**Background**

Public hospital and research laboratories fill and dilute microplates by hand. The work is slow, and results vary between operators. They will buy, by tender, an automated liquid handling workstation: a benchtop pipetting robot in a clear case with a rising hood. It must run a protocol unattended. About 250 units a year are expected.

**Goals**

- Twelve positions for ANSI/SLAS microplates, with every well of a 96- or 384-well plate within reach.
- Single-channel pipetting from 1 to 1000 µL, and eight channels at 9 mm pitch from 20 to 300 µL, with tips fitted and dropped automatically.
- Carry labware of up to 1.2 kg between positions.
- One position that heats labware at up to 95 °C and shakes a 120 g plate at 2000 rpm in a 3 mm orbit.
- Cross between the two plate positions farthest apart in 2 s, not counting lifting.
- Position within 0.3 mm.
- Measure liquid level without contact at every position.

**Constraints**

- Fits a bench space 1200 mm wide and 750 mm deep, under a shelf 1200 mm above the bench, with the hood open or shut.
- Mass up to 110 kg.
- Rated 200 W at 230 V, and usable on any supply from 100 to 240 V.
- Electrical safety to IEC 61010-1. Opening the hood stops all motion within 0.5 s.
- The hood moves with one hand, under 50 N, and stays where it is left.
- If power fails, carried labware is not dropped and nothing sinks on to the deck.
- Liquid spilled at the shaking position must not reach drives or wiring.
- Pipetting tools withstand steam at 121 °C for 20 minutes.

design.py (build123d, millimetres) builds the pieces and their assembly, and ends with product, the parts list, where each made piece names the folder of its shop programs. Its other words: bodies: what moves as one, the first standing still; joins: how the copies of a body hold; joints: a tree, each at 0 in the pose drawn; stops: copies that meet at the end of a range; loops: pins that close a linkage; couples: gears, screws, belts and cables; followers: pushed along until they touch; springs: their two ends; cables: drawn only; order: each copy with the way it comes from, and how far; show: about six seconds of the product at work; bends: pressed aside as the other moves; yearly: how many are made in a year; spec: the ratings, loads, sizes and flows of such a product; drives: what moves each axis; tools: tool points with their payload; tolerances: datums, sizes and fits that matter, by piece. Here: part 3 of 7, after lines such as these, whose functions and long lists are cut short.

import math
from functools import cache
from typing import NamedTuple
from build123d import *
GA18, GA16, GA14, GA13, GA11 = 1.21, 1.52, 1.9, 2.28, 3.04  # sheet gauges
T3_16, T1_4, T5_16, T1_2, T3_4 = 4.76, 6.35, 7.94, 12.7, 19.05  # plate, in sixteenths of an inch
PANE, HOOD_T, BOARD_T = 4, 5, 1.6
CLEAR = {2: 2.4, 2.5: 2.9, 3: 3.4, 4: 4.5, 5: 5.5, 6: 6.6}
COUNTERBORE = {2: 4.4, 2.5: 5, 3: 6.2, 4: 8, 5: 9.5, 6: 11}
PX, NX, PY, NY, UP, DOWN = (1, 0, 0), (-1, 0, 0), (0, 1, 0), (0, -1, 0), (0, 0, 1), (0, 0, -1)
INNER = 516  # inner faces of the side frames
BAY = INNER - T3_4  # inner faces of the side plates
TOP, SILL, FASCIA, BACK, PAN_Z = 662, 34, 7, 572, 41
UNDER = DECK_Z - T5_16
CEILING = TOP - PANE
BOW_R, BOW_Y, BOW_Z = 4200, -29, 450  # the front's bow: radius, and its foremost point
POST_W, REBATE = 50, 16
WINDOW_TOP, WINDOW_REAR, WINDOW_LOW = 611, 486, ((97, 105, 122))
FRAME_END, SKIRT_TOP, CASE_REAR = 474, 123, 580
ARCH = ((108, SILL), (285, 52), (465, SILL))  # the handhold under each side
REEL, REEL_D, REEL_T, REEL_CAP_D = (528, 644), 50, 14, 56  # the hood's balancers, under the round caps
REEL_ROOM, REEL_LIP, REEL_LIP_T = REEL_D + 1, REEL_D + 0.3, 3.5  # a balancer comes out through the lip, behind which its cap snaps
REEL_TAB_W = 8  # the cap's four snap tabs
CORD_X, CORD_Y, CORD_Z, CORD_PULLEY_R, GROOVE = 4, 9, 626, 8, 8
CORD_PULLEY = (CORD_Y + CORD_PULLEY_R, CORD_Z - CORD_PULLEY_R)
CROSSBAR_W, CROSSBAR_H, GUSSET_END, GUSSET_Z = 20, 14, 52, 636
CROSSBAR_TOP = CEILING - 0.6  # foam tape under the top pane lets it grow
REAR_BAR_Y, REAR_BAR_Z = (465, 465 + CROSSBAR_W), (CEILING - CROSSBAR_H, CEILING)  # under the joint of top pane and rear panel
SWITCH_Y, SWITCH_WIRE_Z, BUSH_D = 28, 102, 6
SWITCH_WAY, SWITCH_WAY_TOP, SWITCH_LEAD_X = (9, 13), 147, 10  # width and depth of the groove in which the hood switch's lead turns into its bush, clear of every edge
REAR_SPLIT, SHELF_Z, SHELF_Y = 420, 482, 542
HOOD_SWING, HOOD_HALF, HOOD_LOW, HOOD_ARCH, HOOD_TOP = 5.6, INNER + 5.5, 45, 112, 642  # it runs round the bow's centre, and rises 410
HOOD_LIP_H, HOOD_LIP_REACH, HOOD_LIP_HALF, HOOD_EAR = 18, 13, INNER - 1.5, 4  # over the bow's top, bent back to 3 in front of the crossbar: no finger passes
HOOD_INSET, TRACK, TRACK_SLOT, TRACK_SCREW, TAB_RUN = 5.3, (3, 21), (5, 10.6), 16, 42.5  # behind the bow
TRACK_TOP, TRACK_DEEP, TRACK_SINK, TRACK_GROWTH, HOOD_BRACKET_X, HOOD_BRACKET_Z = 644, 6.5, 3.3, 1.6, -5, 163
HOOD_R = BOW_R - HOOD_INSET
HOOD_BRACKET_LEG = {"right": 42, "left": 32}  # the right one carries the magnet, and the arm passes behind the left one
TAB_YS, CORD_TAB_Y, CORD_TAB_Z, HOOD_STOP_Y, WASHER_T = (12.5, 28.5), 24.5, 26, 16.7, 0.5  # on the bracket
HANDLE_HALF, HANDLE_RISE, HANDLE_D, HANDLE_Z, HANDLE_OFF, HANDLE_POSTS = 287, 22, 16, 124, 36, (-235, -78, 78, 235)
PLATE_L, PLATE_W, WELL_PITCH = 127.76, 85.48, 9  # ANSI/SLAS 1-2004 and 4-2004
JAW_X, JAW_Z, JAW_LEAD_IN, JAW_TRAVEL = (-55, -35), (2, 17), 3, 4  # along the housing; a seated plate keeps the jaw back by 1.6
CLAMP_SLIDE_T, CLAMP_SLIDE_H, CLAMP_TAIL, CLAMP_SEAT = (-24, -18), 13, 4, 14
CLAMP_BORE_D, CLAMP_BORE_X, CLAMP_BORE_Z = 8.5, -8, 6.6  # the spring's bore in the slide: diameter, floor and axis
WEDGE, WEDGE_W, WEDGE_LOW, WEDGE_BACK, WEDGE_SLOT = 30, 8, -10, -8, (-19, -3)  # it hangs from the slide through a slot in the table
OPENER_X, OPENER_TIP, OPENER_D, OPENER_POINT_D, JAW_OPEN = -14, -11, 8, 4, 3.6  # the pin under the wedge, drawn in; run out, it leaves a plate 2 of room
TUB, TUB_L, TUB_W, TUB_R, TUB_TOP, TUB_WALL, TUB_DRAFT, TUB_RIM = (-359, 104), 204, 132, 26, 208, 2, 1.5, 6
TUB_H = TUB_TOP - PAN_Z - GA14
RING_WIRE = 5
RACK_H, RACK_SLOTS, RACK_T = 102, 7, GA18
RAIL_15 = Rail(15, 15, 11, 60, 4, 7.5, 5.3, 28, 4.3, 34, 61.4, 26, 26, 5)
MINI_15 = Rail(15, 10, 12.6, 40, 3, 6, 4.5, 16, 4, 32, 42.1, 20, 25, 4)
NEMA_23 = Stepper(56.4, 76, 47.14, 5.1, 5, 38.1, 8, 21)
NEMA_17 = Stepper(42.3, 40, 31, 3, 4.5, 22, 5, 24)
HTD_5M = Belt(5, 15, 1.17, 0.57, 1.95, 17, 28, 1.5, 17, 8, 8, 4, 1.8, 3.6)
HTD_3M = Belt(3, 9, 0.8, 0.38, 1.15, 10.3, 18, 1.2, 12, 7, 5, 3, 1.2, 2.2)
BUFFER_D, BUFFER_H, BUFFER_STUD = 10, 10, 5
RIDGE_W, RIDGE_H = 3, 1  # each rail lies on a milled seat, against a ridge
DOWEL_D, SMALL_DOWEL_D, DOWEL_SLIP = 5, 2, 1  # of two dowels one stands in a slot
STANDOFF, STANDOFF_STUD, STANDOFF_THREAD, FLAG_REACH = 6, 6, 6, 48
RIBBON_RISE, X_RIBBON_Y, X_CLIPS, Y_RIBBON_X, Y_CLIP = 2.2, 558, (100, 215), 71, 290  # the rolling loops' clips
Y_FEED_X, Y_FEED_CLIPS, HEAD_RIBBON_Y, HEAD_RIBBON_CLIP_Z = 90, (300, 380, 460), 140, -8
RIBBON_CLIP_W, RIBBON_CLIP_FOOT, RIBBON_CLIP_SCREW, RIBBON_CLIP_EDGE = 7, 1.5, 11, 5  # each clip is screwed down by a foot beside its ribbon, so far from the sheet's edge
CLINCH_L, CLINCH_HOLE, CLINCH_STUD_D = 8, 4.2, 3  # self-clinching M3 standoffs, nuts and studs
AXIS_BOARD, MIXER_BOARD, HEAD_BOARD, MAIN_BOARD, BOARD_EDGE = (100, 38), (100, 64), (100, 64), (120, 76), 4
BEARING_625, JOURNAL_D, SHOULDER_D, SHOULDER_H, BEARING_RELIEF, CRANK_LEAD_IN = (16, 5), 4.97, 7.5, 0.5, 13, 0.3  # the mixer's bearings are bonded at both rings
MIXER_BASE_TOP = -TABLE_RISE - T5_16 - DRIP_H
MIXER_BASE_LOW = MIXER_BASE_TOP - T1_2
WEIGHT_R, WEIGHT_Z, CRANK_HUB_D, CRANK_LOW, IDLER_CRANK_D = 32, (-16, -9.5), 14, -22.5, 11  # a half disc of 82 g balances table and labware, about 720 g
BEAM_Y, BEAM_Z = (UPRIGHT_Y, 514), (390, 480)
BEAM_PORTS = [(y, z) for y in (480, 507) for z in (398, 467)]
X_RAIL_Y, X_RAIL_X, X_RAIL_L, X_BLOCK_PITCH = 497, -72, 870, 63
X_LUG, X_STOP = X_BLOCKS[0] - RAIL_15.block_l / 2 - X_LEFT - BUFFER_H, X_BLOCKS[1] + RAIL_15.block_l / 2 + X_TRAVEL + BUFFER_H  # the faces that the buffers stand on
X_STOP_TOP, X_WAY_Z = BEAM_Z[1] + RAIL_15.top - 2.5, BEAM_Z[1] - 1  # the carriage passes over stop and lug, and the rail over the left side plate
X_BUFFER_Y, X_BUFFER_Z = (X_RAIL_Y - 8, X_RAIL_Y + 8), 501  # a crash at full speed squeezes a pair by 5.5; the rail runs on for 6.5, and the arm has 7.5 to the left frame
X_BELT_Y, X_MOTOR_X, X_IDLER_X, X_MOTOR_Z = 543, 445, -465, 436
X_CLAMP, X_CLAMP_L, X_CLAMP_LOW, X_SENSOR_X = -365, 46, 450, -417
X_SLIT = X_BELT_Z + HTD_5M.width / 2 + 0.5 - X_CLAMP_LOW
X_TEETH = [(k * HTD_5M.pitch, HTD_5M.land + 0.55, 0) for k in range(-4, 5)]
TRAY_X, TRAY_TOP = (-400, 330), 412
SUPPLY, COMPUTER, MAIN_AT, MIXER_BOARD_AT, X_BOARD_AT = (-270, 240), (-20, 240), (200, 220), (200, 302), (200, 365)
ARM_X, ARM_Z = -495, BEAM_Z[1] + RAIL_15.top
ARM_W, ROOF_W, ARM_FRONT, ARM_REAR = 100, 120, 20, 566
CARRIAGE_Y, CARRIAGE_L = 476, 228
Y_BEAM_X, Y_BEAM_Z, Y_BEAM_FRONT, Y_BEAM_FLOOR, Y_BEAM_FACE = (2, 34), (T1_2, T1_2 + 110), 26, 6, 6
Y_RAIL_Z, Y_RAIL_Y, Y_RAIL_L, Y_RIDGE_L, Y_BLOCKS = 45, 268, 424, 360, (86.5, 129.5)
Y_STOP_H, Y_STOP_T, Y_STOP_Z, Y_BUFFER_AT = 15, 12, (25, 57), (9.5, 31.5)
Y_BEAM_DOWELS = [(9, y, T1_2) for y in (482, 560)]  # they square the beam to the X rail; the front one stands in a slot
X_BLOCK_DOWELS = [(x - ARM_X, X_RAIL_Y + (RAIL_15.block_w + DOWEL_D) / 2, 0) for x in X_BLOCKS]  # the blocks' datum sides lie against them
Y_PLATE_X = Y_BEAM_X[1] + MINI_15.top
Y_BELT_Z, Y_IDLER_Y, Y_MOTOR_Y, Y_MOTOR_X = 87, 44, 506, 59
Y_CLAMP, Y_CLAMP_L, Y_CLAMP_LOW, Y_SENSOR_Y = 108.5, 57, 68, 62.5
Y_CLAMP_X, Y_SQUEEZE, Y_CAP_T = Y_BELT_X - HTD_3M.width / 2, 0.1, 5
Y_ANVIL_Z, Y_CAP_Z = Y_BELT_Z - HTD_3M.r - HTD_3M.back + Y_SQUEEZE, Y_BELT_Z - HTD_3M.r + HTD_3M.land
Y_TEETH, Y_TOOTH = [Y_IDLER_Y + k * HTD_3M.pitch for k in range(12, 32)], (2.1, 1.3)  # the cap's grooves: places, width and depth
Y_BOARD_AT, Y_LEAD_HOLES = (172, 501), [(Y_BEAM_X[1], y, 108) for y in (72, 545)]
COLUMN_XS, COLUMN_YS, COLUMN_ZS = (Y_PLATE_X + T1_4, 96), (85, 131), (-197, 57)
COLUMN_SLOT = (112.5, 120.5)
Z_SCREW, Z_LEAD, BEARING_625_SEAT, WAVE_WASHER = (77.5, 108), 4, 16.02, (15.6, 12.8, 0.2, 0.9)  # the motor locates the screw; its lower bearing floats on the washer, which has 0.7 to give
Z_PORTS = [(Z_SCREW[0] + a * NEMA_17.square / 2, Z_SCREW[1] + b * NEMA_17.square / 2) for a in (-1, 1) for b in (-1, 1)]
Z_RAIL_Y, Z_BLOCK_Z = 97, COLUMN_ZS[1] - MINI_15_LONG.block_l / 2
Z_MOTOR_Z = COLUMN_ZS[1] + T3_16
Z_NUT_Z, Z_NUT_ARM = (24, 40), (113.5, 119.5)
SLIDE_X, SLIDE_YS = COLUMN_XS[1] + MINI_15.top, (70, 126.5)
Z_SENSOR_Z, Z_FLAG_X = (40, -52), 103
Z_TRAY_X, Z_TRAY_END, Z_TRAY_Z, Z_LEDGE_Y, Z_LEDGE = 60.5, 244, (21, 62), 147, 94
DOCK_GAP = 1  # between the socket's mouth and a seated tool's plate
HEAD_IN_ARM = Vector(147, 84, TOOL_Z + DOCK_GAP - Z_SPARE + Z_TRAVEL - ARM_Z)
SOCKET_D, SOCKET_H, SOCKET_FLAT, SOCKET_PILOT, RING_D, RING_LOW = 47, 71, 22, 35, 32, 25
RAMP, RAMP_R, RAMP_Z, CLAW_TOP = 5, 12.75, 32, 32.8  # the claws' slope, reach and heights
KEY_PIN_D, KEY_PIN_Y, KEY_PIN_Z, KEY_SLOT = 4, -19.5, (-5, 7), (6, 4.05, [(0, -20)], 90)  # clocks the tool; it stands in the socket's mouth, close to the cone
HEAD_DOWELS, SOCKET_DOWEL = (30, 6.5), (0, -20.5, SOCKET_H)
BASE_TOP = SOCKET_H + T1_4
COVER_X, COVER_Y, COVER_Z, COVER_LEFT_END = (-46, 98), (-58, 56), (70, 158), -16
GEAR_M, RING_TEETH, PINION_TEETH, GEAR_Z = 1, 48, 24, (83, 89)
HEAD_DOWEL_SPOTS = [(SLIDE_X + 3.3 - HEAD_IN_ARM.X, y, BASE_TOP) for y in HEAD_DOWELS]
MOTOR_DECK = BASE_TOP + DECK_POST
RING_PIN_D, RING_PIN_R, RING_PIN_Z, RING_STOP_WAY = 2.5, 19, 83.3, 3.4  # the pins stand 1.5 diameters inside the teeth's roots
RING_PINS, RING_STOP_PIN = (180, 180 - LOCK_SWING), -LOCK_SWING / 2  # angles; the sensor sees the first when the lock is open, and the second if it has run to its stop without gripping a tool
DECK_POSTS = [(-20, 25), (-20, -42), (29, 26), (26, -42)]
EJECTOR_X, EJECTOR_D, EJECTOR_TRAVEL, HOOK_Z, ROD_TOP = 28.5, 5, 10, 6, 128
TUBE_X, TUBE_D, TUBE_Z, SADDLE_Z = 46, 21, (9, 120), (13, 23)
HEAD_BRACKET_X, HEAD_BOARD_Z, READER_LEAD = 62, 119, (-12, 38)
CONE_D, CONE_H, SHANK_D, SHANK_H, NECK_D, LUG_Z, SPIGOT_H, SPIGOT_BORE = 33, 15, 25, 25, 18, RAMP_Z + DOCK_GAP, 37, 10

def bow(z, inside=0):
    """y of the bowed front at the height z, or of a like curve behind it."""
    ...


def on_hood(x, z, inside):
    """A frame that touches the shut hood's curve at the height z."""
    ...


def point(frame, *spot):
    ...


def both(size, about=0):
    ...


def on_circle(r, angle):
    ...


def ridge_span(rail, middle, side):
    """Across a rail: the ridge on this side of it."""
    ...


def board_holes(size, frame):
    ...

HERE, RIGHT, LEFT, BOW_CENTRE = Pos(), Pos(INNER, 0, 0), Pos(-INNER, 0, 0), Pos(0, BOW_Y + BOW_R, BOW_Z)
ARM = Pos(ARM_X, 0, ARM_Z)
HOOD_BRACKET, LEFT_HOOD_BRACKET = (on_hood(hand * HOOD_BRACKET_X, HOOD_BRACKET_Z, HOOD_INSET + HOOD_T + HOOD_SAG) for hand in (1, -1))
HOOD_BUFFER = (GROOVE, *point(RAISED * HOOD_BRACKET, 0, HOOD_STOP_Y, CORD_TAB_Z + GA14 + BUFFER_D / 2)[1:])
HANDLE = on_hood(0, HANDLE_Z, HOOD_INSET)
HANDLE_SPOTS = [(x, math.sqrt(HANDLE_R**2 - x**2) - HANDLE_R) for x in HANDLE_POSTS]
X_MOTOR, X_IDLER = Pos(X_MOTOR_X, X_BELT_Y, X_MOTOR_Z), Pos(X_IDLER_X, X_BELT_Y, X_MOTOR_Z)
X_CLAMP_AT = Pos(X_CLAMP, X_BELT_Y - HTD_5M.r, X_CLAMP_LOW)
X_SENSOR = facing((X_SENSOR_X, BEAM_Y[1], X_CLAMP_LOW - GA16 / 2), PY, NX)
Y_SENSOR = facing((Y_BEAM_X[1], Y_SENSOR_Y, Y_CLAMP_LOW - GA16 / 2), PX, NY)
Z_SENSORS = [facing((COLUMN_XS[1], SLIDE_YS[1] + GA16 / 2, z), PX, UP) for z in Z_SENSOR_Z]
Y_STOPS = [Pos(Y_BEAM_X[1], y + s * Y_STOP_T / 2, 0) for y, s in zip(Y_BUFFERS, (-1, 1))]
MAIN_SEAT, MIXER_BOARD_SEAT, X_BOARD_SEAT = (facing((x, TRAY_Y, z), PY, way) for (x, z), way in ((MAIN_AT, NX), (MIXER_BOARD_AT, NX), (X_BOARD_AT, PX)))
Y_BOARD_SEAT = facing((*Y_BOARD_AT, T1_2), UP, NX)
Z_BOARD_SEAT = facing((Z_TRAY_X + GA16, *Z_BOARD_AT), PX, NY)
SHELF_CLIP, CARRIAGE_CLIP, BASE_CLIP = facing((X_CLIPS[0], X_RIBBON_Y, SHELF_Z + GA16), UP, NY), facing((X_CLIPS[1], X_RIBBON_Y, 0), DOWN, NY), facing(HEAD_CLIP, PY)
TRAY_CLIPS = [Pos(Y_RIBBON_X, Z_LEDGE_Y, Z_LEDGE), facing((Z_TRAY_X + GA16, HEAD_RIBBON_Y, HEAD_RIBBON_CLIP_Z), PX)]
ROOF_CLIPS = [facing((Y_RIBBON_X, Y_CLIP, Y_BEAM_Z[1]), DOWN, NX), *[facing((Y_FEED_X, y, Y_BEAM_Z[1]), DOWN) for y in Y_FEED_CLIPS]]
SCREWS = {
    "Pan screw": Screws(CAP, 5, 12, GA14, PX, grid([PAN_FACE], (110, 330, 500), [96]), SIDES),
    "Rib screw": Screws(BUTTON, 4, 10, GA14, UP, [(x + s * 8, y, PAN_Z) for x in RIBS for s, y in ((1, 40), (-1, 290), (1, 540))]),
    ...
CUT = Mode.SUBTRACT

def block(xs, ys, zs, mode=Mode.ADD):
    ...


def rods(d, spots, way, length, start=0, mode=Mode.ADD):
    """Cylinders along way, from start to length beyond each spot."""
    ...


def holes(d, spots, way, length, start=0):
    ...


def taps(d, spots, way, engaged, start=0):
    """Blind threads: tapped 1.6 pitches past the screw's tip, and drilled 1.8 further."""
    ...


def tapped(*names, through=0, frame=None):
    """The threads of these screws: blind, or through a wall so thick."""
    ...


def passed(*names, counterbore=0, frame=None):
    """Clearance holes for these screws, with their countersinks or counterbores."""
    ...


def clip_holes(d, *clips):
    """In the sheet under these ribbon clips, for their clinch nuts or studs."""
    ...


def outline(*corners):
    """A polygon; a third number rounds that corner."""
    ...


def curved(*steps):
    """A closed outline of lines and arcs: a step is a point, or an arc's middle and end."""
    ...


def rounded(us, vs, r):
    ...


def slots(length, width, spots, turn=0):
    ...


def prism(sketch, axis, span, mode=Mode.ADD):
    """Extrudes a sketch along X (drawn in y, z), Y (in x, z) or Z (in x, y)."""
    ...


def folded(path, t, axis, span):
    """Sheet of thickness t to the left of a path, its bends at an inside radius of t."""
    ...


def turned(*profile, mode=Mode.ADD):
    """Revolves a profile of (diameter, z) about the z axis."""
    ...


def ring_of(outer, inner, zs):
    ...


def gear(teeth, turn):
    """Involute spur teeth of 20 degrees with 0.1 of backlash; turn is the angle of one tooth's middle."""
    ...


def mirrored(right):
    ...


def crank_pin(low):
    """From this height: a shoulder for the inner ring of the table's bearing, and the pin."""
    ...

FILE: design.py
def make_mixer_crank():
    """On the motor's shaft, its counterweight opposite its pin."""
    boss = CRANK_HUB_D / 2 + 1
    with BuildSketch() as weight:
        Circle(WEIGHT_R)
        Rectangle(WEIGHT_R, 2 * WEIGHT_R, align=(Align.MIN, Align.CENTER), mode=CUT)
        Circle(boss)
        fillet([v for v in weight.vertices() if abs(v.X) + abs(abs(v.Y) - boss) < 0.01], 7)
    with BuildPart() as crank:
        prism(weight.sketch, "Z", WEIGHT_Z)
        rods(CRANK_HUB_D, [(0, 0, CRANK_LOW)], UP, WEIGHT_Z[0] - CRANK_LOW)
        crank_pin(WEIGHT_Z[1])
        holes(NEMA_17.shaft, [(0, 0, CRANK_LOW)], UP, MIXER_BASE_LOW + NEMA_17.shaft_l + 1 - CRANK_LOW)
        holes(3, [(0, 0, SCREWS["Crank set screw"].spots[0][2])], NX, CRANK_HUB_D / 2)
    return crank.part


@cache
def make_idler_crank():
    """Three of them carry the table."""
    low, top, web = MIXER_BASE_LOW, -T5_16 - SHOULDER_H, MIXER_BASE_TOP + SHOULDER_H
    with BuildPart() as crank:
        turned((0, low), (JOURNAL_D - 2 * CRANK_LEAD_IN, low), (JOURNAL_D, low + CRANK_LEAD_IN), (JOURNAL_D, MIXER_BASE_TOP), (SHOULDER_D, MIXER_BASE_TOP), (SHOULDER_D, web), (IDLER_CRANK_D, web), (IDLER_CRANK_D, top), (0, top))
        crank_pin(top)
    return crank.part


def make_module_stop():
    with BuildPart() as stop:
        turned((3.4, 0), (6, 0), (6, 4), (11, 4), (11, 16), (9, 18), (6.2, 18), (6.2, 14), (3.4, 14))
    return stop.part


def make_clamp_housing():
    """Slide and spring lie in its underside."""
    front, rear = CLAMP_SLIDE_T[0], CLAMP_SLIDE_T[1] + JAW_TRAVEL
    side = [(-31, 6.1), (front, 6.1, 2), (front, 12.3, 1.7), (rear, 12.3, 1.7), (rear, 6.1, 2), (CLAMP_SEAT, 6.1, 1.7)]
    with BuildPart() as housing:
        prism(rounded(both(60), both(32), 2), "Z", (0, 18))
        prism(outline(*side, *[(x, -y, *r) for x, y, *r in side[::-1]]), "Z", (0, CLAMP_SLIDE_H + 0.2), CUT)
        passed("Housing screw")
    return housing.part


def wedge_x(z):
    """The wedge's face at this height: the opener's point, run right out, has pushed it back by JAW_OPEN."""
    return OPENER_X + OPENER_POINT_D / 2 - JAW_OPEN + (OPENER_TIP + EJECTOR_TRAVEL - z) * math.tan(math.radians(WEDGE))


def make_clamp_slide():
    """Its crossbar ends the travel both ways, its tail guides it and holds the spring, and the opener pushes the wedge under it."""
    (front, rear), sole = CLAMP_SLIDE_T, 0.1
    side = [(JAW_X[1], 6), (front, 6, 1.7), (front, 12, 2), (rear, 12, 2), (rear, 6, 1.7), (CLAMP_TAIL, 6)]
    with BuildPart() as slide:
        prism(outline(*side, *[(x, -y, *r) for x, y, *r in side[::-1]]), "Z", (sole, sole + CLAMP_SLIDE_H))
        prism(outline((wedge_x(sole), sole), (wedge_x(WEDGE_LOW), WEDGE_LOW), (WEDGE_BACK, WEDGE_LOW), (WEDGE_BACK, sole)), "Y", both(WEDGE_W))
        holes(CLAMP_BORE_D, [(CLAMP_TAIL, 0, CLAMP_BORE_Z)], NX, CLAMP_TAIL - CLAMP_BORE_X)
        tapped("Clamp jaw screw")
    return slide.part


def make_clamp_jaw():
    """Presses a plate's corner, and with it the plate against the four pins; the opener holds it back while a plate comes or goes, and its bevel is only a lead-in."""
    face, back = JAW_X
    with BuildPart() as jaw:
        prism(outline((back, -14), (back, 14), (face - 4, 14), (face, 6, 8), (face, -6, 8), (face - 4, -14)), "Z", JAW_Z)
        with BuildPart(mode=CUT):
            extrude(Pos(0, 0, JAW_Z[1] - JAW_LEAD_IN) * outline((face - 10, -26), (face, -6, 8), (face, 6, 8), (face - 10, 26)), JAW_LEAD_IN, dir=UP, taper=-45)
        passed("Clamp jaw screw")
    return jaw.part


def make_waste_tub():
    lean = 2 * math.tan(math.radians(TUB_DRAFT))
    section = lambda z, inside: Pos(0, 0, z) * rounded(both(TUB_L - lean * (TUB_H - z) - 2 * inside), both(TUB_W - lean * (TUB_H - z) - 2 * inside), TUB_R - lean * (TUB_H - z) / 2 - inside)
    with BuildPart() as tub:
        extrude(section(0, 0), TUB_H, taper=-TUB_DRAFT)
        fillet(tub.edges().group_by(Axis.Z)[0], 8)
        prism(rounded(both(TUB_L + 2 * TUB_RIM), both(TUB_W + 2 * TUB_RIM), TUB_R + TUB_RIM), "Z", (TUB_H - TUB_WALL, TUB_H))
        with BuildPart(mode=CUT) as room:
            extrude(section(TUB_WALL, TUB_WALL), TUB_H, taper=-TUB_DRAFT)
            fillet(room.edges().group_by(Axis.Z)[0], 8 - TUB_WALL)
    return tub.part


RING_L, RING_W, RING_R, RING_GAP = TUB_L + TUB_RIM, TUB_W + TUB_RIM, TUB_R + TUB_RIM / 2, 1


def make_tub_ring():
    """Holds a waste bag on the tub's rim; its ends meet at the rear."""
    x, y = RING_L / 2, RING_W / 2
    with BuildPart() as ring:
        with BuildLine():
            FilletPolyline((RING_GAP / 2, y), (x, y), (x, -y), (-x, -y), (-x, y), (-RING_GAP / 2, y), radius=RING_R)
        with BuildSketch(Plane((RING_GAP / 2, y, 0), z_dir=PX)):
            Circle(RING_WIRE / 2)
        sweep()
    return ring.part


@cache
def make_rack_half():
    """One long, scalloped wall and one end of the reservoir rack."""
    x, y, pitch = PLATE_L / 2, PLATE_W / 2, 17.5
    with BuildPart() as half:
        folded([(RACK_T - x, -y), (x, -y), (x, y)], RACK_T, "Z", (0, RACK_H))
        for at in ((k - RACK_SLOTS // 2) * pitch for k in range(RACK_SLOTS)):
            prism(curved((at - 7, RACK_H), ((at - 3, RACK_H - 2.5), (at - 1.5, RACK_H - 8)), (at - 1.5, RACK_H - 12.5), ((at, RACK_H - 14), (at + 1.5, RACK_H - 12.5)), (at + 1.5, RACK_H - 8),
                         ((at + 3, RACK_H - 2.5), (at + 7, RACK_H))), "Y", (-y, RACK_T - y), CUT)
        prism(rounded(both(104), (-6, 9), 3), "Y", (-y, RACK_T - y), CUT)
    return half.part


# ---------------------------------------------------------------- case: the sides' x from their inner faces
SIDE, OUTER_REBATE = (0, T3_4), (T3_4 - PANE, T3_4)
LIP = WINDOW_LOW[0] + REBATE  # where the post's rebate ends on the skirt


def bowed(inside, start, end):
    """The middle and the end of an arc along the front."""
    return ((bow((start + end) / 2, inside), (start + end) / 2), (bow(end, inside), end))


def band(insets, zs, r=0):
    """A strip that follows the front; its ends are square to it, at these heights of the pane."""
    (front, rear), middle = insets, HOOD_R - HOOD_T / 2
    (a, b), (c, d) = [[BOW_Z + (z - BOW_Z) * (BOW_R - inset) / middle for z in zs] for inset in insets]
    with BuildSketch() as strip:
        add(curved((bow(a, front), a), bowed(front, a, b), (bow(d, rear), d), bowed(rear, d, c)))
        if r:
            fillet(strip.vertices(), r)
    return strip.sketch


def window_outline(play):
    low, middle, rear = (z + play for z in WINDOW_LOW)
    return curved((bow(low, POST_W + play), low), ((285, middle), (WINDOW_REAR - play, rear + 1)), (WINDOW_REAR - play, WINDOW_TOP - play),
                  (bow(WINDOW_TOP - play, POST_W + play), WINDOW_TOP - play), bowed(POST_W + play, WINDOW_TOP - play, low))


@cache
def window_seat():
    with BuildSketch() as seat:
        add(window_outline(0))
        fillet(seat.vertices(), 3.5)
    return seat.sketch

@cache
def side_frame():
    """Front post and top rail."""
    under, corner = WINDOW_TOP - REBATE, 30
    y = bow(TOP - corner)
    with BuildPart() as frame:
        prism(curved((bow(SILL), SILL), (bow(SILL, POST_W - 1), SILL), bowed(POST_W - 1, SILL, LIP), (bow(LIP, POST_W + REBATE), LIP), bowed(POST_W + REBATE, LIP, under),
                     (FRAME_END, under), (FRAME_END, TOP), (y + corner, TOP), ((y + 0.293 * corner, TOP - 0.293 * corner), (y, TOP - corner)), bowed(0, TOP - corner, SILL)), "X", SIDE)
        fillet([e for e in frame.edges().group_by(Axis.X)[-1] if e.center().Z > TOP - corner + 1 or e.center().Y < bow(e.center().Z) + 1], 6)
        prism(window_seat(), "X", OUTER_REBATE, CUT)
        pockets = (0, GROOVE)  # all on the inner face
        prism(band(TRACK, (0, TOP + 10)), "X", pockets, CUT)
        prism(band((-10, TRACK[1] - 5), (TRACK_TOP - 6, TOP + 10)), "X", pockets, CUT)
        prism(band((TRACK[1] - 5, TAB_RUN), (HOOD_BRACKET_Z + 15, CORD_PULLEY[1]), 4), "X", pockets, CUT)  # the bracket's tab and the cord run here
        prism(slots(42, 20, [(CORD_PULLEY[0] - 9, CORD_PULLEY[1])]), "X", pockets, CUT)
        prism(slots(FRAME_END, 5, [(CORD_PULLEY[0] + FRAME_END / 2 + 10, CORD_Z - 0.5)]), "X", (0, 6), CUT)
        prism(slots(30, 5, [(CORD_PULLEY[0] + 10, CORD_Z - 0.5)]), "X", (0, 6), CUT)
        prism(rounded((-15, FRAME_END + 10), (CEILING, TOP + 10), 4), "X", pockets, CUT)  # the top pane lies here
        tapped("Frame screw", "Top rail screw", "Gusset screw", "Track screw", "Cord pulley screw")
        taps(4, [HOOD_BUFFER], PX, BUFFER_STUD)
    return frame.part


def make_right_side_frame():
    """With the hood switch's seat and the groove for its lead."""
    wide, deep = SWITCH_WAY
    with BuildPart() as frame:
        add(side_frame())
        prism(slots(26.2, 6.2, [(SWITCH_Y, HOOD_BRACKET_Z)], 90), "X", (0, 6), CUT)
        prism(slots(SWITCH_WAY_TOP - SWITCH_WIRE_Z + wide, wide, [(SWITCH_Y, (SWITCH_WAY_TOP + SWITCH_WIRE_Z) / 2)], 90), "X", (0, deep), CUT)
    return frame.part


def make_left_side_frame():
    return mirrored(side_frame())


@cache
def make_right_skirt():
    front, end = POST_W - 0.7, WINDOW_REAR - REBATE
    with BuildPart() as skirt:
        prism(curved((bow(SILL, front), SILL), ARCH[0], ARCH[1:], (CASE_REAR - 2, SILL), (CASE_REAR - 2, SKIRT_TOP), (end, SKIRT_TOP), (end, WINDOW_LOW[2] + REBATE - 1),
                     ((285, WINDOW_LOW[1] + REBATE - 1), (bow(LIP - 0.3, POST_W + REBATE + 0.3), LIP - 0.3)), (bow(LIP - 0.3, front), LIP - 0.3), bowed(front, LIP - 0.3, SILL)), "X", SIDE)
        prism(window_seat(), "X", OUTER_REBATE, CUT)
        tapped("Skirt screw")
    return skirt.part


def make_left_skirt():
    return mirrored(make_right_skirt())


@cache
def make_right_rear_column():
    front, under = WINDOW_REAR - REBATE + 0.3, WINDOW_TOP - REBATE - 0.3
    with BuildPart() as column:
        prism(outline((front, SKIRT_TOP + 0.3), (BACK + 2, SKIRT_TOP + 0.3), (BACK + 2, WINDOW_TOP), (CASE_REAR, WINDOW_TOP), (CASE_REAR, TOP), (FRAME_END + 0.3, TOP), (FRAME_END + 0.3, under), (front, under)), "X", SIDE)
        rods(REEL_CAP_D, [(0, *REEL)], PX, T3_4)
        prism(window_seat(), "X", OUTER_REBATE, CUT)
        holes(REEL_ROOM, [(0, *REEL)], PX, T3_4 - REEL_LIP_T)
        holes(REEL_LIP, [(0, *REEL)], PX, T3_4)
        prism(slots(70, 5, [(FRAME_END + 20, CORD_Z - 0.5)]), "X", (0, 6), CUT)
        tapped("Rear column screw")
    return column.part


def make_left_rear_column():
    return mirrored(make_right_rear_column())


@cache
def make_column_cap():
    """Prised off, it lets the balancer out."""
    skirt, bead, end = REEL_LIP - 0.1, REEL_LIP + 0.6, REEL_T + 0.3 - T3_4
    with BuildPart() as cap:
        turned((0, 0), (skirt - 2, 0), (skirt - 2, end), (skirt - 0.2, end), (bead, -REEL_LIP_T - (bead - skirt) / 2), (skirt, -REEL_LIP_T), (skirt, 0), (REEL_CAP_D, 0), (REEL_CAP_D, 2), (0, 2))
        with PolarLocations(0, 4):
            block((REEL_TAB_W / 2, REEL_CAP_D / 2), (REEL_TAB_W / 2, REEL_CAP_D / 2), (end, 0), CUT)
    return cap.part


@cache
def make_side_window():
    with BuildSketch() as pane:
        add(window_outline(0.5))
        fillet(pane.vertices(), 3.5)
    with BuildPart() as window:
        prism(pane.sketch, "X", both(PANE))
    return window.part


@cache
def make_right_gusset():
    with BuildPart() as gusset:
        block((-T3_4, 0), (CROSSBAR_W, GUSSET_END), (GUSSET_Z, CEILING))
        passed("Gusset screw", counterbore=7)
        passed("Crossbar screw")
    return gusset.part


def make_left_gusset():
    return mirrored(make_right_gusset())


def make_crossbar():
    with BuildPart() as bar:
        block(both(2 * INNER), (0, CROSSBAR_W), (CROSSBAR_TOP - CROSSBAR_H, CROSSBAR_TOP))
        taps(4, [(at.position.X, CROSSBAR_W, at.position.Z) for at in SCREWS["Crossbar screw"].places()], NY, 8)
    return bar.part


def make_rear_crossbar():
    """Carries the top pane's rear edge and the rear panel's flange."""
    with BuildPart() as bar:
        block(both(2 * INNER - 1), REAR_BAR_Y, REAR_BAR_Z)
        passed("Rear crossbar screw", counterbore=6)
    return bar.part


def make_top_pane():
    with BuildPart() as pane:
        prism(rounded(both(2 * (INNER + GROOVE) - 1), (1, FRAME_END), 2), "Z", (CEILING, TOP))
        holes(6, [at.position for at in SCREWS["Top pane screw"].places()], DOWN, WASHER_T + PANE)
    return pane.part


def panel_holes(name):
    holes(5, [at.position for at in SCREWS[name].places()], NY, GA18)


def make_upper_rear_panel():
    with BuildPart() as panel:
        folded([(BACK + GA18, REAR_SPLIT + 0.3), (BACK + GA18, CEILING + GA18), (FRAME_END + 0.5, CEILING + GA18)], GA18, "X", both(2 * INNER - 1))
        panel_holes("Upper panel screw")
        passed("Shelf screw")
        prism(slots(42, 6, [(x + k * 55, 600) for x in (-160, 185) for k in range(5)]), "Y", (BACK, BACK + GA18), CUT)
    return panel.part


def make_lower_rear_panel():
    with BuildPart() as panel:
        block(both(2 * INNER - 1), (BACK, BACK + GA18), (UNDER + 0.3, REAR_SPLIT))
        panel_holes("Lower panel screw")
        passed("Panel earth screw")
        prism(slots(50, 4, [(x + k * 12, z) for x in (-350, 150) for k in range(12) for z in (170, 350)], 90), "Y", (BACK, BACK + GA18), CUT)
        prism(rounded(both(30, COMPUTER[0] - 60), both(76, COMPUTER[1] - 4), 3), "Y", (BACK, BACK + GA18), CUT)  # USB and Ethernet
    return panel.part


def make_ribbon_shelf():
    """The X ribbon rolls on it."""
    with BuildPart() as shelf:
        folded([(SHELF_Y, SHELF_Z), (BACK, SHELF_Z), (BACK, SHELF_Z + 20)], GA16, "X", both(640))
        holes(CLINCH_HOLE, SCREWS["Shelf screw"].spots, NY, GA18 + GA16)
        clip_holes(CLINCH_HOLE, SHELF_CLIP)
    return shelf.part


# ---------------------------------------------------------------- hood
@cache
def make_right_hood_track():
    """The pane's edge slides in its slot, with 1 of room at each side to swell; the lowest screw fixes the track, and it grows past the others."""
    fixed, *free = SCREWS["Track screw"].spots
    with BuildPart() as track:
        prism(band((TRACK[0] + 0.2, TRACK[1]), (SILL + 0.5, TRACK_TOP)), "X", (0, GROOVE))
        prism(band(TRACK_SLOT, (HOOD_LOW, TOP)), "X", (0, TRACK_DEEP), CUT)
        prism(band((0, TRACK[1] + 3), (HOOD_LOW, HOOD_LOW + 6)), "X", (0, TRACK_DEEP), CUT)  # squares the slot's end, on which the shut pane stands
        for d, xs in ((CLEAR[3], (0, GROOVE)), (COUNTERBORE[3], (0, TRACK_SINK))):
            holes(d, [(0, *fixed[1:])], PX, xs[1])
            prism(slots(d + 2 * TRACK_GROWTH, d, [spot[1:] for spot in free], 90), "X", xs, CUT)
    return track.part


def make_left_hood_track():
    return mirrored(make_right_hood_track())


def make_hood():
    """A bowed pane whose top edge is bent back toward the crossbar."""
    with BuildPart() as lip:
        folded([(HOOD_LIP_REACH, HOOD_LIP_H), (-HOOD_T / 2, HOOD_LIP_H), (-HOOD_T / 2, 0)], HOOD_T, "X", both(2 * HOOD_HALF))
        for s in (-1, 1):
            prism(rounded((s * HOOD_LIP_HALF, s * (HOOD_HALF + 10)), (HOOD_EAR, 30), 2), "Y", (-HOOD_T, HOOD_LIP_REACH), CUT)  # clears the side frame
    with BuildPart() as hood:
        prism(band((HOOD_INSET, HOOD_INSET + HOOD_T), (HOOD_LOW, HOOD_TOP)), "X", both(2 * HOOD_HALF))
        fillet(hood.edges().filter_by(lambda edge: abs(edge.length - HOOD_T) < 0.01).group_by(Axis.Z)[0], 1.5)
        add(on_hood(0, HOOD_TOP, HOOD_INSET + HOOD_T / 2) * lip.part)
        arch = curved((20 - HOOD_HALF, 0), ((0, HOOD_ARCH - HOOD_LOW), (HOOD_HALF - 20, 0)), (HOOD_HALF - 20, -10), (20 - HOOD_HALF, -10))
        extrude(on_hood(0, HOOD_LOW, HOOD_INSET + HOOD_T / 2) * (Plane.XZ * arch), 10, both=True, mode=CUT)
        s = SCREWS["Hood screw"]
        holes(5.5, [(hand * (INNER + x), y, z) for x, y, z in s.spots for hand in (-1, 1)], s.way, HOOD_T + 1, -1)
        passed("Handle screw", frame=HANDLE.inverse())
    return hood.part


def hood_bracket(hand):
    """Its tab meets the buffer, and the balancer's cord is knotted under it."""
    with BuildPart() as bracket:
        folded([(-20, 0), (0, 0), (0, HOOD_BRACKET_LEG[hand])], GA14, "Z", both(44))
        folded([(0, 20), (0, CORD_TAB_Z), (12, CORD_TAB_Z)], GA14, "Y", TAB_YS)
        holes(2, [(CORD_X - HOOD_BRACKET_X, CORD_TAB_Y, CORD_TAB_Z)], UP, GA14)
        passed("Hood screw", frame=HOOD_BRACKET)
    return bracket.part


def make_right_hood_bracket():
    return hood_bracket("right")


def make_left_hood_bracket():
    return mirrored(hood_bracket("left"))


def make_handle():
    with BuildPart() as handle:
        with BuildLine(Plane.XZ) as path:
            ThreePointArc((-HANDLE_HALF, -HANDLE_RISE), (0, 0), (HANDLE_HALF, -HANDLE_RISE))
        with BuildSketch(Plane(path.line @ 0, z_dir=path.line % 0)):
            Circle(HANDLE_D / 2)
        sweep()
        seats = [(x, HANDLE_D / 2 - 1.5, z) for x, z in HANDLE_SPOTS]
        holes(8.2, seats, PY, 2)
        taps(4, seats, NY, SCREWS["Handle screw"].length - SCREWS["Handle screw"].grip)
    return handle.part


@cache
def make_handle_post():
    with BuildPart() as post:
        ring_of(8, CLEAR[4], (0, HANDLE_OFF - HANDLE_D / 2 + 1.5))
    return post.part


# ---------------------------------------------------------------- X axis but for the rail and its end stop
def make_x_beam():
    (front, rear), (low, top) = BEAM_Y, BEAM_Z
    room = [(486, low + 5, 1), (502, low + 5, 1), (502, 404, 3), (rear - 6, 404, 1), (rear - 6, 461, 1), (502, 461, 3), (502, top - 9, 1), (486, top - 9, 1), (486, 461, 3), (front + 5, 461, 1), (front + 5, 404, 1), (486, 404, 3)]
    with BuildPart() as beam:
        prism(rounded(BEAM_Y, BEAM_Z, 1), "X", both(2 * BAY))
        prism(outline(*room), "X", both(2 * BAY), CUT)
        block((-BAY, X_RAIL_X + X_RAIL_L / 2 - 2), ridge_span(RAIL_15, X_RAIL_Y, 1), (top, top + RIDGE_H))
        holes(5, [(-BAY, y, z) for y, z in BEAM_PORTS], PX, 2 * BAY)
        for hand, way in ((-1, PX), (1, NX)):
            holes(6, [(hand * BAY, y, z) for y, z in BEAM_PORTS], way, 16)
        tapped("X rail screw", "X stop screw", through=9.5)
        tapped("Wall screw", through=5)
        tapped("Tray screw", through=6.5)
        for frame in (X_MOTOR, X_IDLER):
            tapped("X bracket screw", frame=frame.inverse())
        tapped("Sensor screw", through=6, frame=X_SENSOR.inverse())
    return beam.part


def x_bracket():
    """An angle on the beam's rear face; its slots tension the belt, and its bend is narrowed to clear the motor's screws."""
    wall, neck = BEAM_Y[1] - X_BELT_Y, 32
    folded([(wall, 46), (wall, 0), (28, 0)], GA11, "X", both(neck))
    prism(rounded(both(60), (22, 46), 2), "Y", (wall, wall + GA11))
    for s in (-1, 1):
        prism(rounded((s * (neck / 2 + GA11), s * 30), (wall + 0.5, 0), 1), "Z", (0, GA11))
    prism(rounded(both(60), (wall + 3 * GA11, 28), 1), "Z", (0, GA11))
    prism(slots(10, CLEAR[5], [(x, z) for x, _, z in SCREWS["X bracket screw"].spots]), "Y", (wall, wall + GA11), CUT)


def make_x_motor_bracket():
    with BuildPart() as bracket:
        x_bracket()
        holes(NEMA_23.pilot + 0.3, [(0, 0, 0)], UP, GA11)
        passed("X motor screw")
    return bracket.part


def make_x_idler_bracket():
    with BuildPart() as bracket:
        x_bracket()
        passed("X idler screw")
    return bracket.part


def make_x_stop():
    with BuildPart() as stop:
        folded([(0, X_STOP_TOP - BEAM_Z[1]), (0, 0), (40, 0)], T3_16, "Y", both(RAIL_15.block_w))
        passed("X stop screw", frame=Pos(X_STOP, X_RAIL_Y, BEAM_Z[1]))
        holes(4, [(0, y - X_RAIL_Y, X_BUFFER_Z - BEAM_Z[1]) for y in X_BUFFER_Y], PX, T3_16)
    return stop.part


def make_x_belt_clamp():
    """Hangs from the carriage; the belt's teeth sit in a row of holes along its slit."""
    belt, top = HTD_5M, ARM_Z - X_CLAMP_LOW
    with BuildPart() as clamp:
        block(both(X_CLAMP_L), (-10.5, T3_4 - 10.5), (0, top))
        block(both(X_CLAMP_L), both(belt.slit, belt.slit_middle), (0, X_SLIT), CUT)
        holes(belt.seat, X_TEETH, UP, X_SLIT)
        tapped("X clamp screw", frame=ARM.inverse() * X_CLAMP_AT)
        tapped("Flag screw", frame=SCREWS["Flag screw"].frames[0].inverse() * X_CLAMP_AT)
    return clamp.part


@cache
def make_home_flag():
    with BuildPart() as flag:
        prism(rounded((-FLAG_REACH, 13), both(8), 1), "Z", (0, GA16))
        passed("Flag screw")
    return flag.part


def make_electronics_tray():
    with BuildPart() as tray:
        folded([(BEAM_Y[1], TRAY_TOP), (BEAM_Y[1], UNDER), (545, UNDER)], GA16, "X", TRAY_X)
        passed("Tray screw", "Tray foot screw", "Supply screw", "Computer screw")
        holes(CLINCH_HOLE, board_holes(MAIN_BOARD, MAIN_SEAT) + board_holes(MIXER_BOARD, MIXER_BOARD_SEAT) + board_holes(AXIS_BOARD, X_BOARD_SEAT), NY, GA16)
    return tray.part


def board(size):
    with BuildPart() as pcb:
        prism(rounded(both(size[0]), both(size[1]), 2), "Z", (0, BOARD_T))
        holes(3.2, board_holes(size, HERE), UP, BOARD_T)
    return pcb.part


def make_main_board():
    return board(MAIN_BOARD)


@cache
def make_axis_board():
    return board(AXIS_BOARD)


def make_mixer_board():
    return board(MIXER_BOARD)


def make_head_board():
    return board(HEAD_BOARD)


# ---------------------------------------------------------------- arm
def make_x_carriage():
    with BuildPart() as plate:
        prism(rounded((Y_BEAM_X[0], CARRIAGE_L), (CARRIAGE_Y, ARM_REAR), 3), "Z", (0, T1_2))
        passed("X block screw", "X clamp screw", counterbore=6)
        tapped("Y beam screw", "Y bracket screw", "Root cover screw", "Y board cover screw", through=T1_2)
        holes(3, [*board_holes(AXIS_BOARD, Y_BOARD_SEAT), point(CARRIAGE_CLIP, RIBBON_CLIP_SCREW, 0, -T1_2)], DOWN, T1_2)
        holes(DOWEL_D, [(x, y, 0) for x, y, _ in Y_BEAM_DOWELS + X_BLOCK_DOWELS], UP, T1_2)
    return plate.part


def make_y_beam():
    ys = (Y_BEAM_FRONT, ARM_REAR)
    with BuildPart() as beam:
        prism(rounded(Y_BEAM_X, Y_BEAM_Z, 1.5), "Y", ys)
        prism(rounded((Y_BEAM_X[0] + 3, Y_BEAM_X[1] - Y_BEAM_FACE), (Y_BEAM_Z[0] + Y_BEAM_FLOOR, Y_BEAM_Z[1] - 3), 1), "Y", ys, CUT)
        block((Y_BEAM_X[1], Y_BEAM_X[1] + RIDGE_H), both(Y_RIDGE_L, Y_RAIL_Y), ridge_span(MINI_15, Y_RAIL_Z, -1))
        passed("Y beam screw")
        prism(slots(DOWEL_D + DOWEL_SLIP, DOWEL_D, [Y_BEAM_DOWELS[0][:2]], 90), "Z", (T1_2, T1_2 + Y_BEAM_FLOOR), CUT)
        holes(DOWEL_D, Y_BEAM_DOWELS[1:], UP, Y_BEAM_FLOOR)
        holes(11, [(x, y, Y_BEAM_Z[1]) for x, y, _ in SCREWS["Y beam screw"].spots], DOWN, 3.1)  # the driver's way in
        holes(9.5, [(0, y, z + 0.5) for _, y, z in SCREWS["Column screw"].spots if z > Y_BEAM_Z[0]], PX, ARM_W)
        tapped("Y rail screw", "Y idler screw", through=Y_BEAM_FACE)
        tapped("Sensor screw", through=Y_BEAM_FACE, frame=Y_SENSOR.inverse())
        tapped("Roof screw", through=3)
        for frame in Y_STOPS:
            tapped("Y stop screw", through=Y_BEAM_FACE, frame=frame.inverse())
        holes(BUSH_D, Y_LEAD_HOLES, NX, Y_BEAM_FACE)  # the home sensor's lead runs inside
    return beam.part


def make_y_stop():
    """Stands at the rail's end, and holds a buffer in line with the block."""
    with BuildPart() as stop:
        block((0, Y_STOP_H), both(Y_STOP_T), Y_STOP_Z)
        holes(4, [(Y_BUFFER_AT[0], -Y_STOP_T / 2, Y_BUFFER_AT[1])], PY, Y_STOP_T)
        passed("Y stop screw")
    return stop.part


def make_y_motor_bracket():
    wall = Y_MOTOR_X - GA11
    with BuildPart() as bracket:
        folded([(wall, Y_BELT_Z + 22), (wall, T1_2), (92, T1_2)], GA11, "Y", (Y_MOTOR_Y - 23, 563))
        holes(NEMA_17.pilot + 0.3, [(wall, Y_MOTOR_Y, Y_BELT_Z)], PX, GA11)
        passed("Y motor screw")
        prism(slots(8.5, CLEAR[4], [spot[:2] for spot in SCREWS["Y bracket screw"].spots], 90), "Z", (T1_2, T1_2 + GA11), CUT)  # to tension the belt
    return bracket.part


def make_y_carriage():
    with BuildPart() as plate:
        prism(rounded((66, 150), (0, Y_CAP_Z), 3), "X", (Y_PLATE_X, COLUMN_XS[0]))
        passed("Y block screw", "Y clamp screw", counterbore=4)
        passed("Column screw")
        tapped("Y cap screw")
    return plate.part


def make_y_belt_clamp():
    """The belt's back is laid on it from above."""
    with BuildPart() as clamp:
        block((Y_CLAMP_X, Y_PLATE_X), both(Y_CLAMP_L, Y_CLAMP), (Y_CLAMP_LOW, Y_ANVIL_Z))
        tapped("Y clamp screw")
        tapped("Flag screw", frame=SCREWS["Flag screw"].frames[1].inverse() * ARM)
    return clamp.part


def make_y_clamp_cap():
    """Screwed down on the carriage's edge, it takes the belt's teeth in its grooves and squeezes the belt."""
    (wide, deep), end = Y_TOOTH, Y_CLAMP_X + HTD_3M.width
    with BuildPart() as cap:
        block((Y_CLAMP_X, COLUMN_XS[0] - 0.2), both(Y_CLAMP_L, Y_CLAMP), (Y_CAP_Z, Y_CAP_Z + Y_CAP_T))
        prism(slots(2 * (end + wide - Y_CLAMP_X), wide, [(Y_CLAMP_X, y) for y in Y_TEETH]), "Z", (Y_CAP_Z, Y_CAP_Z + deep), CUT)
        passed("Y cap screw")
    return cap.part


def make_arm_cover():
    top, bend = Y_BEAM_Z[1] + GA16, 2 * GA16
    with BuildPart() as cover:
        folded([(ROOF_W, top), (0, top), (0, 0)], GA16, "Y", (ARM_FRONT + bend, ARM_REAR))
        folded([(ARM_FRONT + 20, top), (ARM_FRONT, top), (ARM_FRONT, 0)], GA16, "X", (bend, ARM_W - bend))
        block((0, bend), (ARM_FRONT, ARM_FRONT + GA16), (0, top - bend - 1))
        folded([(ARM_W - 20, ARM_FRONT), (ARM_W, ARM_FRONT), (ARM_W, ARM_FRONT + 32)], GA16, "Z", (0, top - bend - 1))
        passed("Roof screw")
        clip_holes(CLINCH_STUD_D, *ROOF_CLIPS)  # holes and seats are masked against the powder, so the studs clinch in bare metal
    return cover.part


def make_root_cover():
    with BuildPart() as cover:
        folded([(ARM_W, Y_BEAM_Z[1] - 0.5), (ARM_W, T1_2), (119, T1_2)], GA16, "Y", (CARRIAGE_Y, ARM_REAR))
        prism(rounded((528, 556), (78, 130), 4), "X", (ARM_W, ARM_W + GA16), CUT)  # cable way
        passed("Root cover screw")
    return cover.part


def make_y_board_cover():
    with BuildPart() as cover:
        folded([(544, T1_2), (526, T1_2), (526, 46), (CARRIAGE_Y + GA18, 46), (CARRIAGE_Y + GA18, T1_2 + 0.5)][::-1], GA18, "X", (124, CARRIAGE_L - 2))
        passed("Y board cover screw")
    return cover.part


# ---------------------------------------------------------------- column
def make_z_column():
    """A hollow extrusion, slit open: the screw runs inside, the nut's arm comes out through the slot, the rail lies on the thick wall."""
    (left, right), (front, rear) = COLUMN_XS, COLUMN_YS
    room = [(right + 1, COLUMN_SLOT[0]), (right + 1, COLUMN_SLOT[1]), (right - 9, COLUMN_SLOT[1], 1), (right - 9, rear - 3, 1), (left + 9, rear - 3, 1), (left + 9, rear - 11, 2), (left + 5, rear - 11, 1),
            (left + 5, front + 11, 1), (left + 9, front + 11, 2), (left + 9, front + 3, 1), (right - 6, front + 3, 1), (right - 6, COLUMN_SLOT[0], 1)]
    with BuildPart() as column:
        prism(rounded(COLUMN_XS, COLUMN_YS, 1), "Z", COLUMN_ZS)
        prism(outline(*room), "Z", COLUMN_ZS, CUT)
        block((right, right + RIDGE_H), ridge_span(MINI_15, Z_RAIL_Y, 1), COLUMN_ZS)
        holes(4.5, [(Z_SCREW[0], front, -110)], PY, 3)  # the lead screw is oiled through it
        for z, way in zip(COLUMN_ZS, (UP, DOWN)):
            taps(3, [(x, y, z) for x, y in Z_PORTS], way, 9)
        tapped("Z rail screw", through=6)
        tapped("Column screw", through=5)
        tapped("Z tray screw", through=3)
        for frame in Z_SENSORS:
            tapped("Sensor screw", frame=frame.inverse())
    return column.part


def column_end(zs):
    """Its nose over the rail's end stops the block."""
    (left, right), (front, rear) = COLUMN_XS, COLUMN_YS
    prism(outline((left, front, 1), (right + 9, front, 1), (right + 9, 110, 1), (right + 1.5, 110, 4), (right + 1.5, rear, 1), (left, rear, 1)), "Z", zs)


def make_z_motor_plate():
    with BuildPart() as plate:
        column_end((COLUMN_ZS[1], Z_MOTOR_Z))
        holes(NEMA_17.pilot + 0.2, [(*Z_SCREW, Z_MOTOR_Z)], DOWN, T3_16)
        passed("Z motor screw")
    return plate.part


def make_column_foot():
    low = COLUMN_ZS[0]
    with BuildPart() as foot:
        column_end((low - T5_16, low))
        holes(BEARING_625_SEAT, [(*Z_SCREW, low)], DOWN, BEARING_625[1] + WAVE_WASHER[3])
        holes(12, [(*Z_SCREW, low)], DOWN, T5_16)
        passed("Column cap screw")
    return foot.part


def make_nut_holder():
    x, y = Z_SCREW
    with BuildPart() as holder:
        prism(outline((x - 11, y - 11.5, 2), (x + 11, y - 11.5, 2), (x + 11, Z_NUT_ARM[0], 3.5), (SLIDE_X, Z_NUT_ARM[0]), (SLIDE_X, Z_NUT_ARM[1]), (x - 11, Z_NUT_ARM[1], 2)), "Z", Z_NUT_Z)
        holes(10.3, [(x, y, Z_NUT_Z[0])], UP, 20)
        passed("Z nut screw")
        tapped("Nut arm screw")
    return holder.part


def make_z_slide():
    with BuildPart() as slide:
        block((SLIDE_X, SLIDE_X + 6.6), SLIDE_YS, (HEAD_IN_ARM.Z + BASE_TOP, 47))
        passed("Z block screw", "Nut arm screw")
        tapped("Z flag screw")
        tapped("Head screw", frame=Pos(-HEAD_IN_ARM))
        holes(SMALL_DOWEL_D, [HEAD_IN_ARM + Vector(spot) for spot in HEAD_DOWEL_SPOTS], UP, 6)
    return slide.part


def make_z_flag():
    with BuildPart() as flag:
        prism(outline((Z_FLAG_X, 43, 1), (Z_FLAG_X, 30, 1), (SLIDE_X - 1, 15, 1), (SLIDE_X + 7.5, 15, 1), (SLIDE_X + 7.5, 43, 1)), "Y", (SLIDE_YS[1], SLIDE_YS[1] + GA16))
        passed("Z flag screw")
    return flag.part


def make_z_board_tray():
    reach, (low, top) = RIBBON_CLIP_SCREW + RIBBON_CLIP_EDGE, both(2 * RIBBON_CLIP_EDGE, HEAD_RIBBON_CLIP_Z)
    front, rear = HEAD_RIBBON_Y - 5, HEAD_RIBBON_Y + 7
    tab = outline((front, Z_TRAY_Z[0]), (front, low, 1), (HEAD_RIBBON_Y + reach, low, 2), (HEAD_RIBBON_Y + reach, top, 2), (rear, top, 1), (rear, Z_TRAY_Z[0]))
    with BuildPart() as tray:
        folded([(90, Z_TRAY_END), (Z_TRAY_X, Z_TRAY_END), (Z_TRAY_X, COLUMN_YS[1]), (90, COLUMN_YS[1])], GA16, "Z", Z_TRAY_Z)
        folded([(Y_RIBBON_X + reach, Z_LEDGE), (Z_TRAY_X, Z_LEDGE), (Z_TRAY_X, 50)], GA16, "Y", both(14, Z_LEDGE_Y))  # carries the Y ribbon's clip
        prism(tab, "X", (Z_TRAY_X, Z_TRAY_X + GA16))  # and this tab the head ribbon's; its toe passes under the X carriage
        clip_holes(CLINCH_HOLE, *TRAY_CLIPS)
        passed("Z tray screw")
        holes(CLINCH_HOLE, SCREWS["Z board cover screw"].spots, NY, GA18 + GA16)
        holes(CLINCH_HOLE, board_holes(AXIS_BOARD, Z_BOARD_SEAT), NX, GA16)
    return tray.part


def make_z_board_cover():
    with BuildPart() as cover:
        folded([(COLUMN_XS[1], COLUMN_YS[1] + 5), (COLUMN_XS[1], Z_TRAY_END + GA18), (74, Z_TRAY_END + GA18)], GA18, "Z", Z_TRAY_Z)
        passed("Z board cover screw")
    return cover.part

# ---------------------------------------------------------------- head
def make_head_base():
    (left, right), (front, rear) = [(a + GA16, b - GA16) for a, b in (COVER_X, COVER_Y)]
    slide = SLIDE_X - HEAD_IN_ARM.X
    with BuildPart() as base:
        prism(outline((left, front, 3), (right, front, 3), (right, rear, 3), (-10, rear, 1), (-10, rear - 5, 2), (slide, rear - 5, 1), (slide, COVER_LEFT_END, 2), (left, COVER_LEFT_END, 1)), "Z", (SOCKET_H, BASE_TOP))
        for d, x, y in ((SOCKET_PILOT, 0, 0), (TUBE_D + 0.6, TUBE_X, 0), (EJECTOR_D + 0.3, EJECTOR_X, 0), (BUSH_D, *READER_LEAD), *[(3, x, y) for x, y in DECK_POSTS]):
            holes(d, [(x, y, SOCKET_H)], UP, T1_4)
        passed("Head screw", "Socket screw")
        holes(SMALL_DOWEL_D, [(x, y, SOCKET_H) for x, y, _ in (HEAD_DOWEL_SPOTS[0], SOCKET_DOWEL)], UP, T1_4)
        prism(slots(SMALL_DOWEL_D + DOWEL_SLIP, SMALL_DOWEL_D, [HEAD_DOWEL_SPOTS[1][:2]], 90), "Z", (SOCKET_H, BASE_TOP), CUT)
        tapped("Head bracket screw", through=T1_4)
        tapped("Head cover screw", "Head side screw")
        tapped("Ribbon clip screw", frame=BASE_CLIP.inverse())
    return base.part


def make_socket():
    """The tool's cone seats in its mouth, and the bayonet ring turns above; sealed with PTFE, the cone of 15 degrees lets go by itself."""
    mouth = CONE_D - DOCK_GAP * (CONE_D - SHANK_D) / CONE_H + 0.04
    with BuildPart() as socket:
        turned((mouth, 0), (SOCKET_D - 1, 0), (SOCKET_D, 0.5), (SOCKET_D, SOCKET_H), (SOCKET_PILOT - 0.1, SOCKET_H), (SOCKET_PILOT - 0.1, BASE_TOP - 1), (RING_D + 0.8, BASE_TOP - 1), (RING_D, BASE_TOP - 1.4),
               (RING_D, RING_LOW), (SHANK_D + 0.2, RING_LOW), (SHANK_D + 0.2, CONE_H - DOCK_GAP - 0.3))
        block((SOCKET_FLAT, 30), both(30), (0, SADDLE_Z[1]), CUT)
        block(both(30), (SOCKET_FLAT, 30), (0, SADDLE_Z[1]), CUT)
        prism(rounded((17.4, 30), both(10), 2), "Z", (0, HOOK_Z + GA11 + 0.5), CUT)  # the ejector's hook and the tool's lug meet here
        tapped("Socket screw", "Saddle screw", "Reader bracket screw")
        holes(KEY_PIN_D, [(0, KEY_PIN_Y, 0)], UP, KEY_PIN_Z[1] + 1)
        holes(SMALL_DOWEL_D, [SOCKET_DOWEL], DOWN, 6)
    return socket.part


def make_bayonet_ring():
    """Its two claws turn under the tool's lugs, and their ramps draw the cone into its seat: greased, 100 N take 0.37 N m."""
    with BuildSketch() as gate:
        Circle(12.9)
        Rectangle(30, NECK_D + 0.9, mode=Mode.INTERSECT)
        fillet(gate.vertices(), 2)
    with BuildSketch() as ramp:
        Circle(RAMP_R)
        Rectangle(30, 15, align=(Align.CENTER, Align.MIN), mode=Mode.INTERSECT)
        Rectangle(30, 8, mode=CUT)
    with BuildPart() as ring:
        prism(gear(RING_TEETH, -90), "Z", GEAR_Z)
        turned((0, RING_LOW), (RING_D - 0.9, RING_LOW), (RING_D - 0.1, RING_LOW + 0.4), (RING_D - 0.1, MOTOR_DECK - 0.2), (0, MOTOR_DECK - 0.2))
        holes(26, [(0, 0, CLAW_TOP)], UP, 70)
        prism(gate.sketch, "Z", (RING_LOW, CLAW_TOP), CUT)
        for turn in (0, 180):
            extrude(Rot(0, 0, turn) * Pos(0, 0, RAMP_Z) * Rot(0, -RAMP, 0) * ramp.sketch, 2, mode=CUT)
        holes(RING_PIN_D + 0.1, [(*on_circle(RING_PIN_R, angle), GEAR_Z[0]) for angle in (*RING_PINS, RING_STOP_PIN)], UP, 6)
    return ring.part


def make_lock_pinion():
    with BuildPart() as pinion:
        prism(gear(PINION_TEETH, 90 + 180 / PINION_TEETH), "Z", GEAR_Z)
        rods(12, [(0, 0, 78)], UP, GEAR_Z[0] - 78)
        holes(4, [(0, 0, 78)], UP, 12)
        holes(3, [(0, 0, SCREWS["Pinion set screw"].spots[0][2])], NY, 7)
    return pinion.part
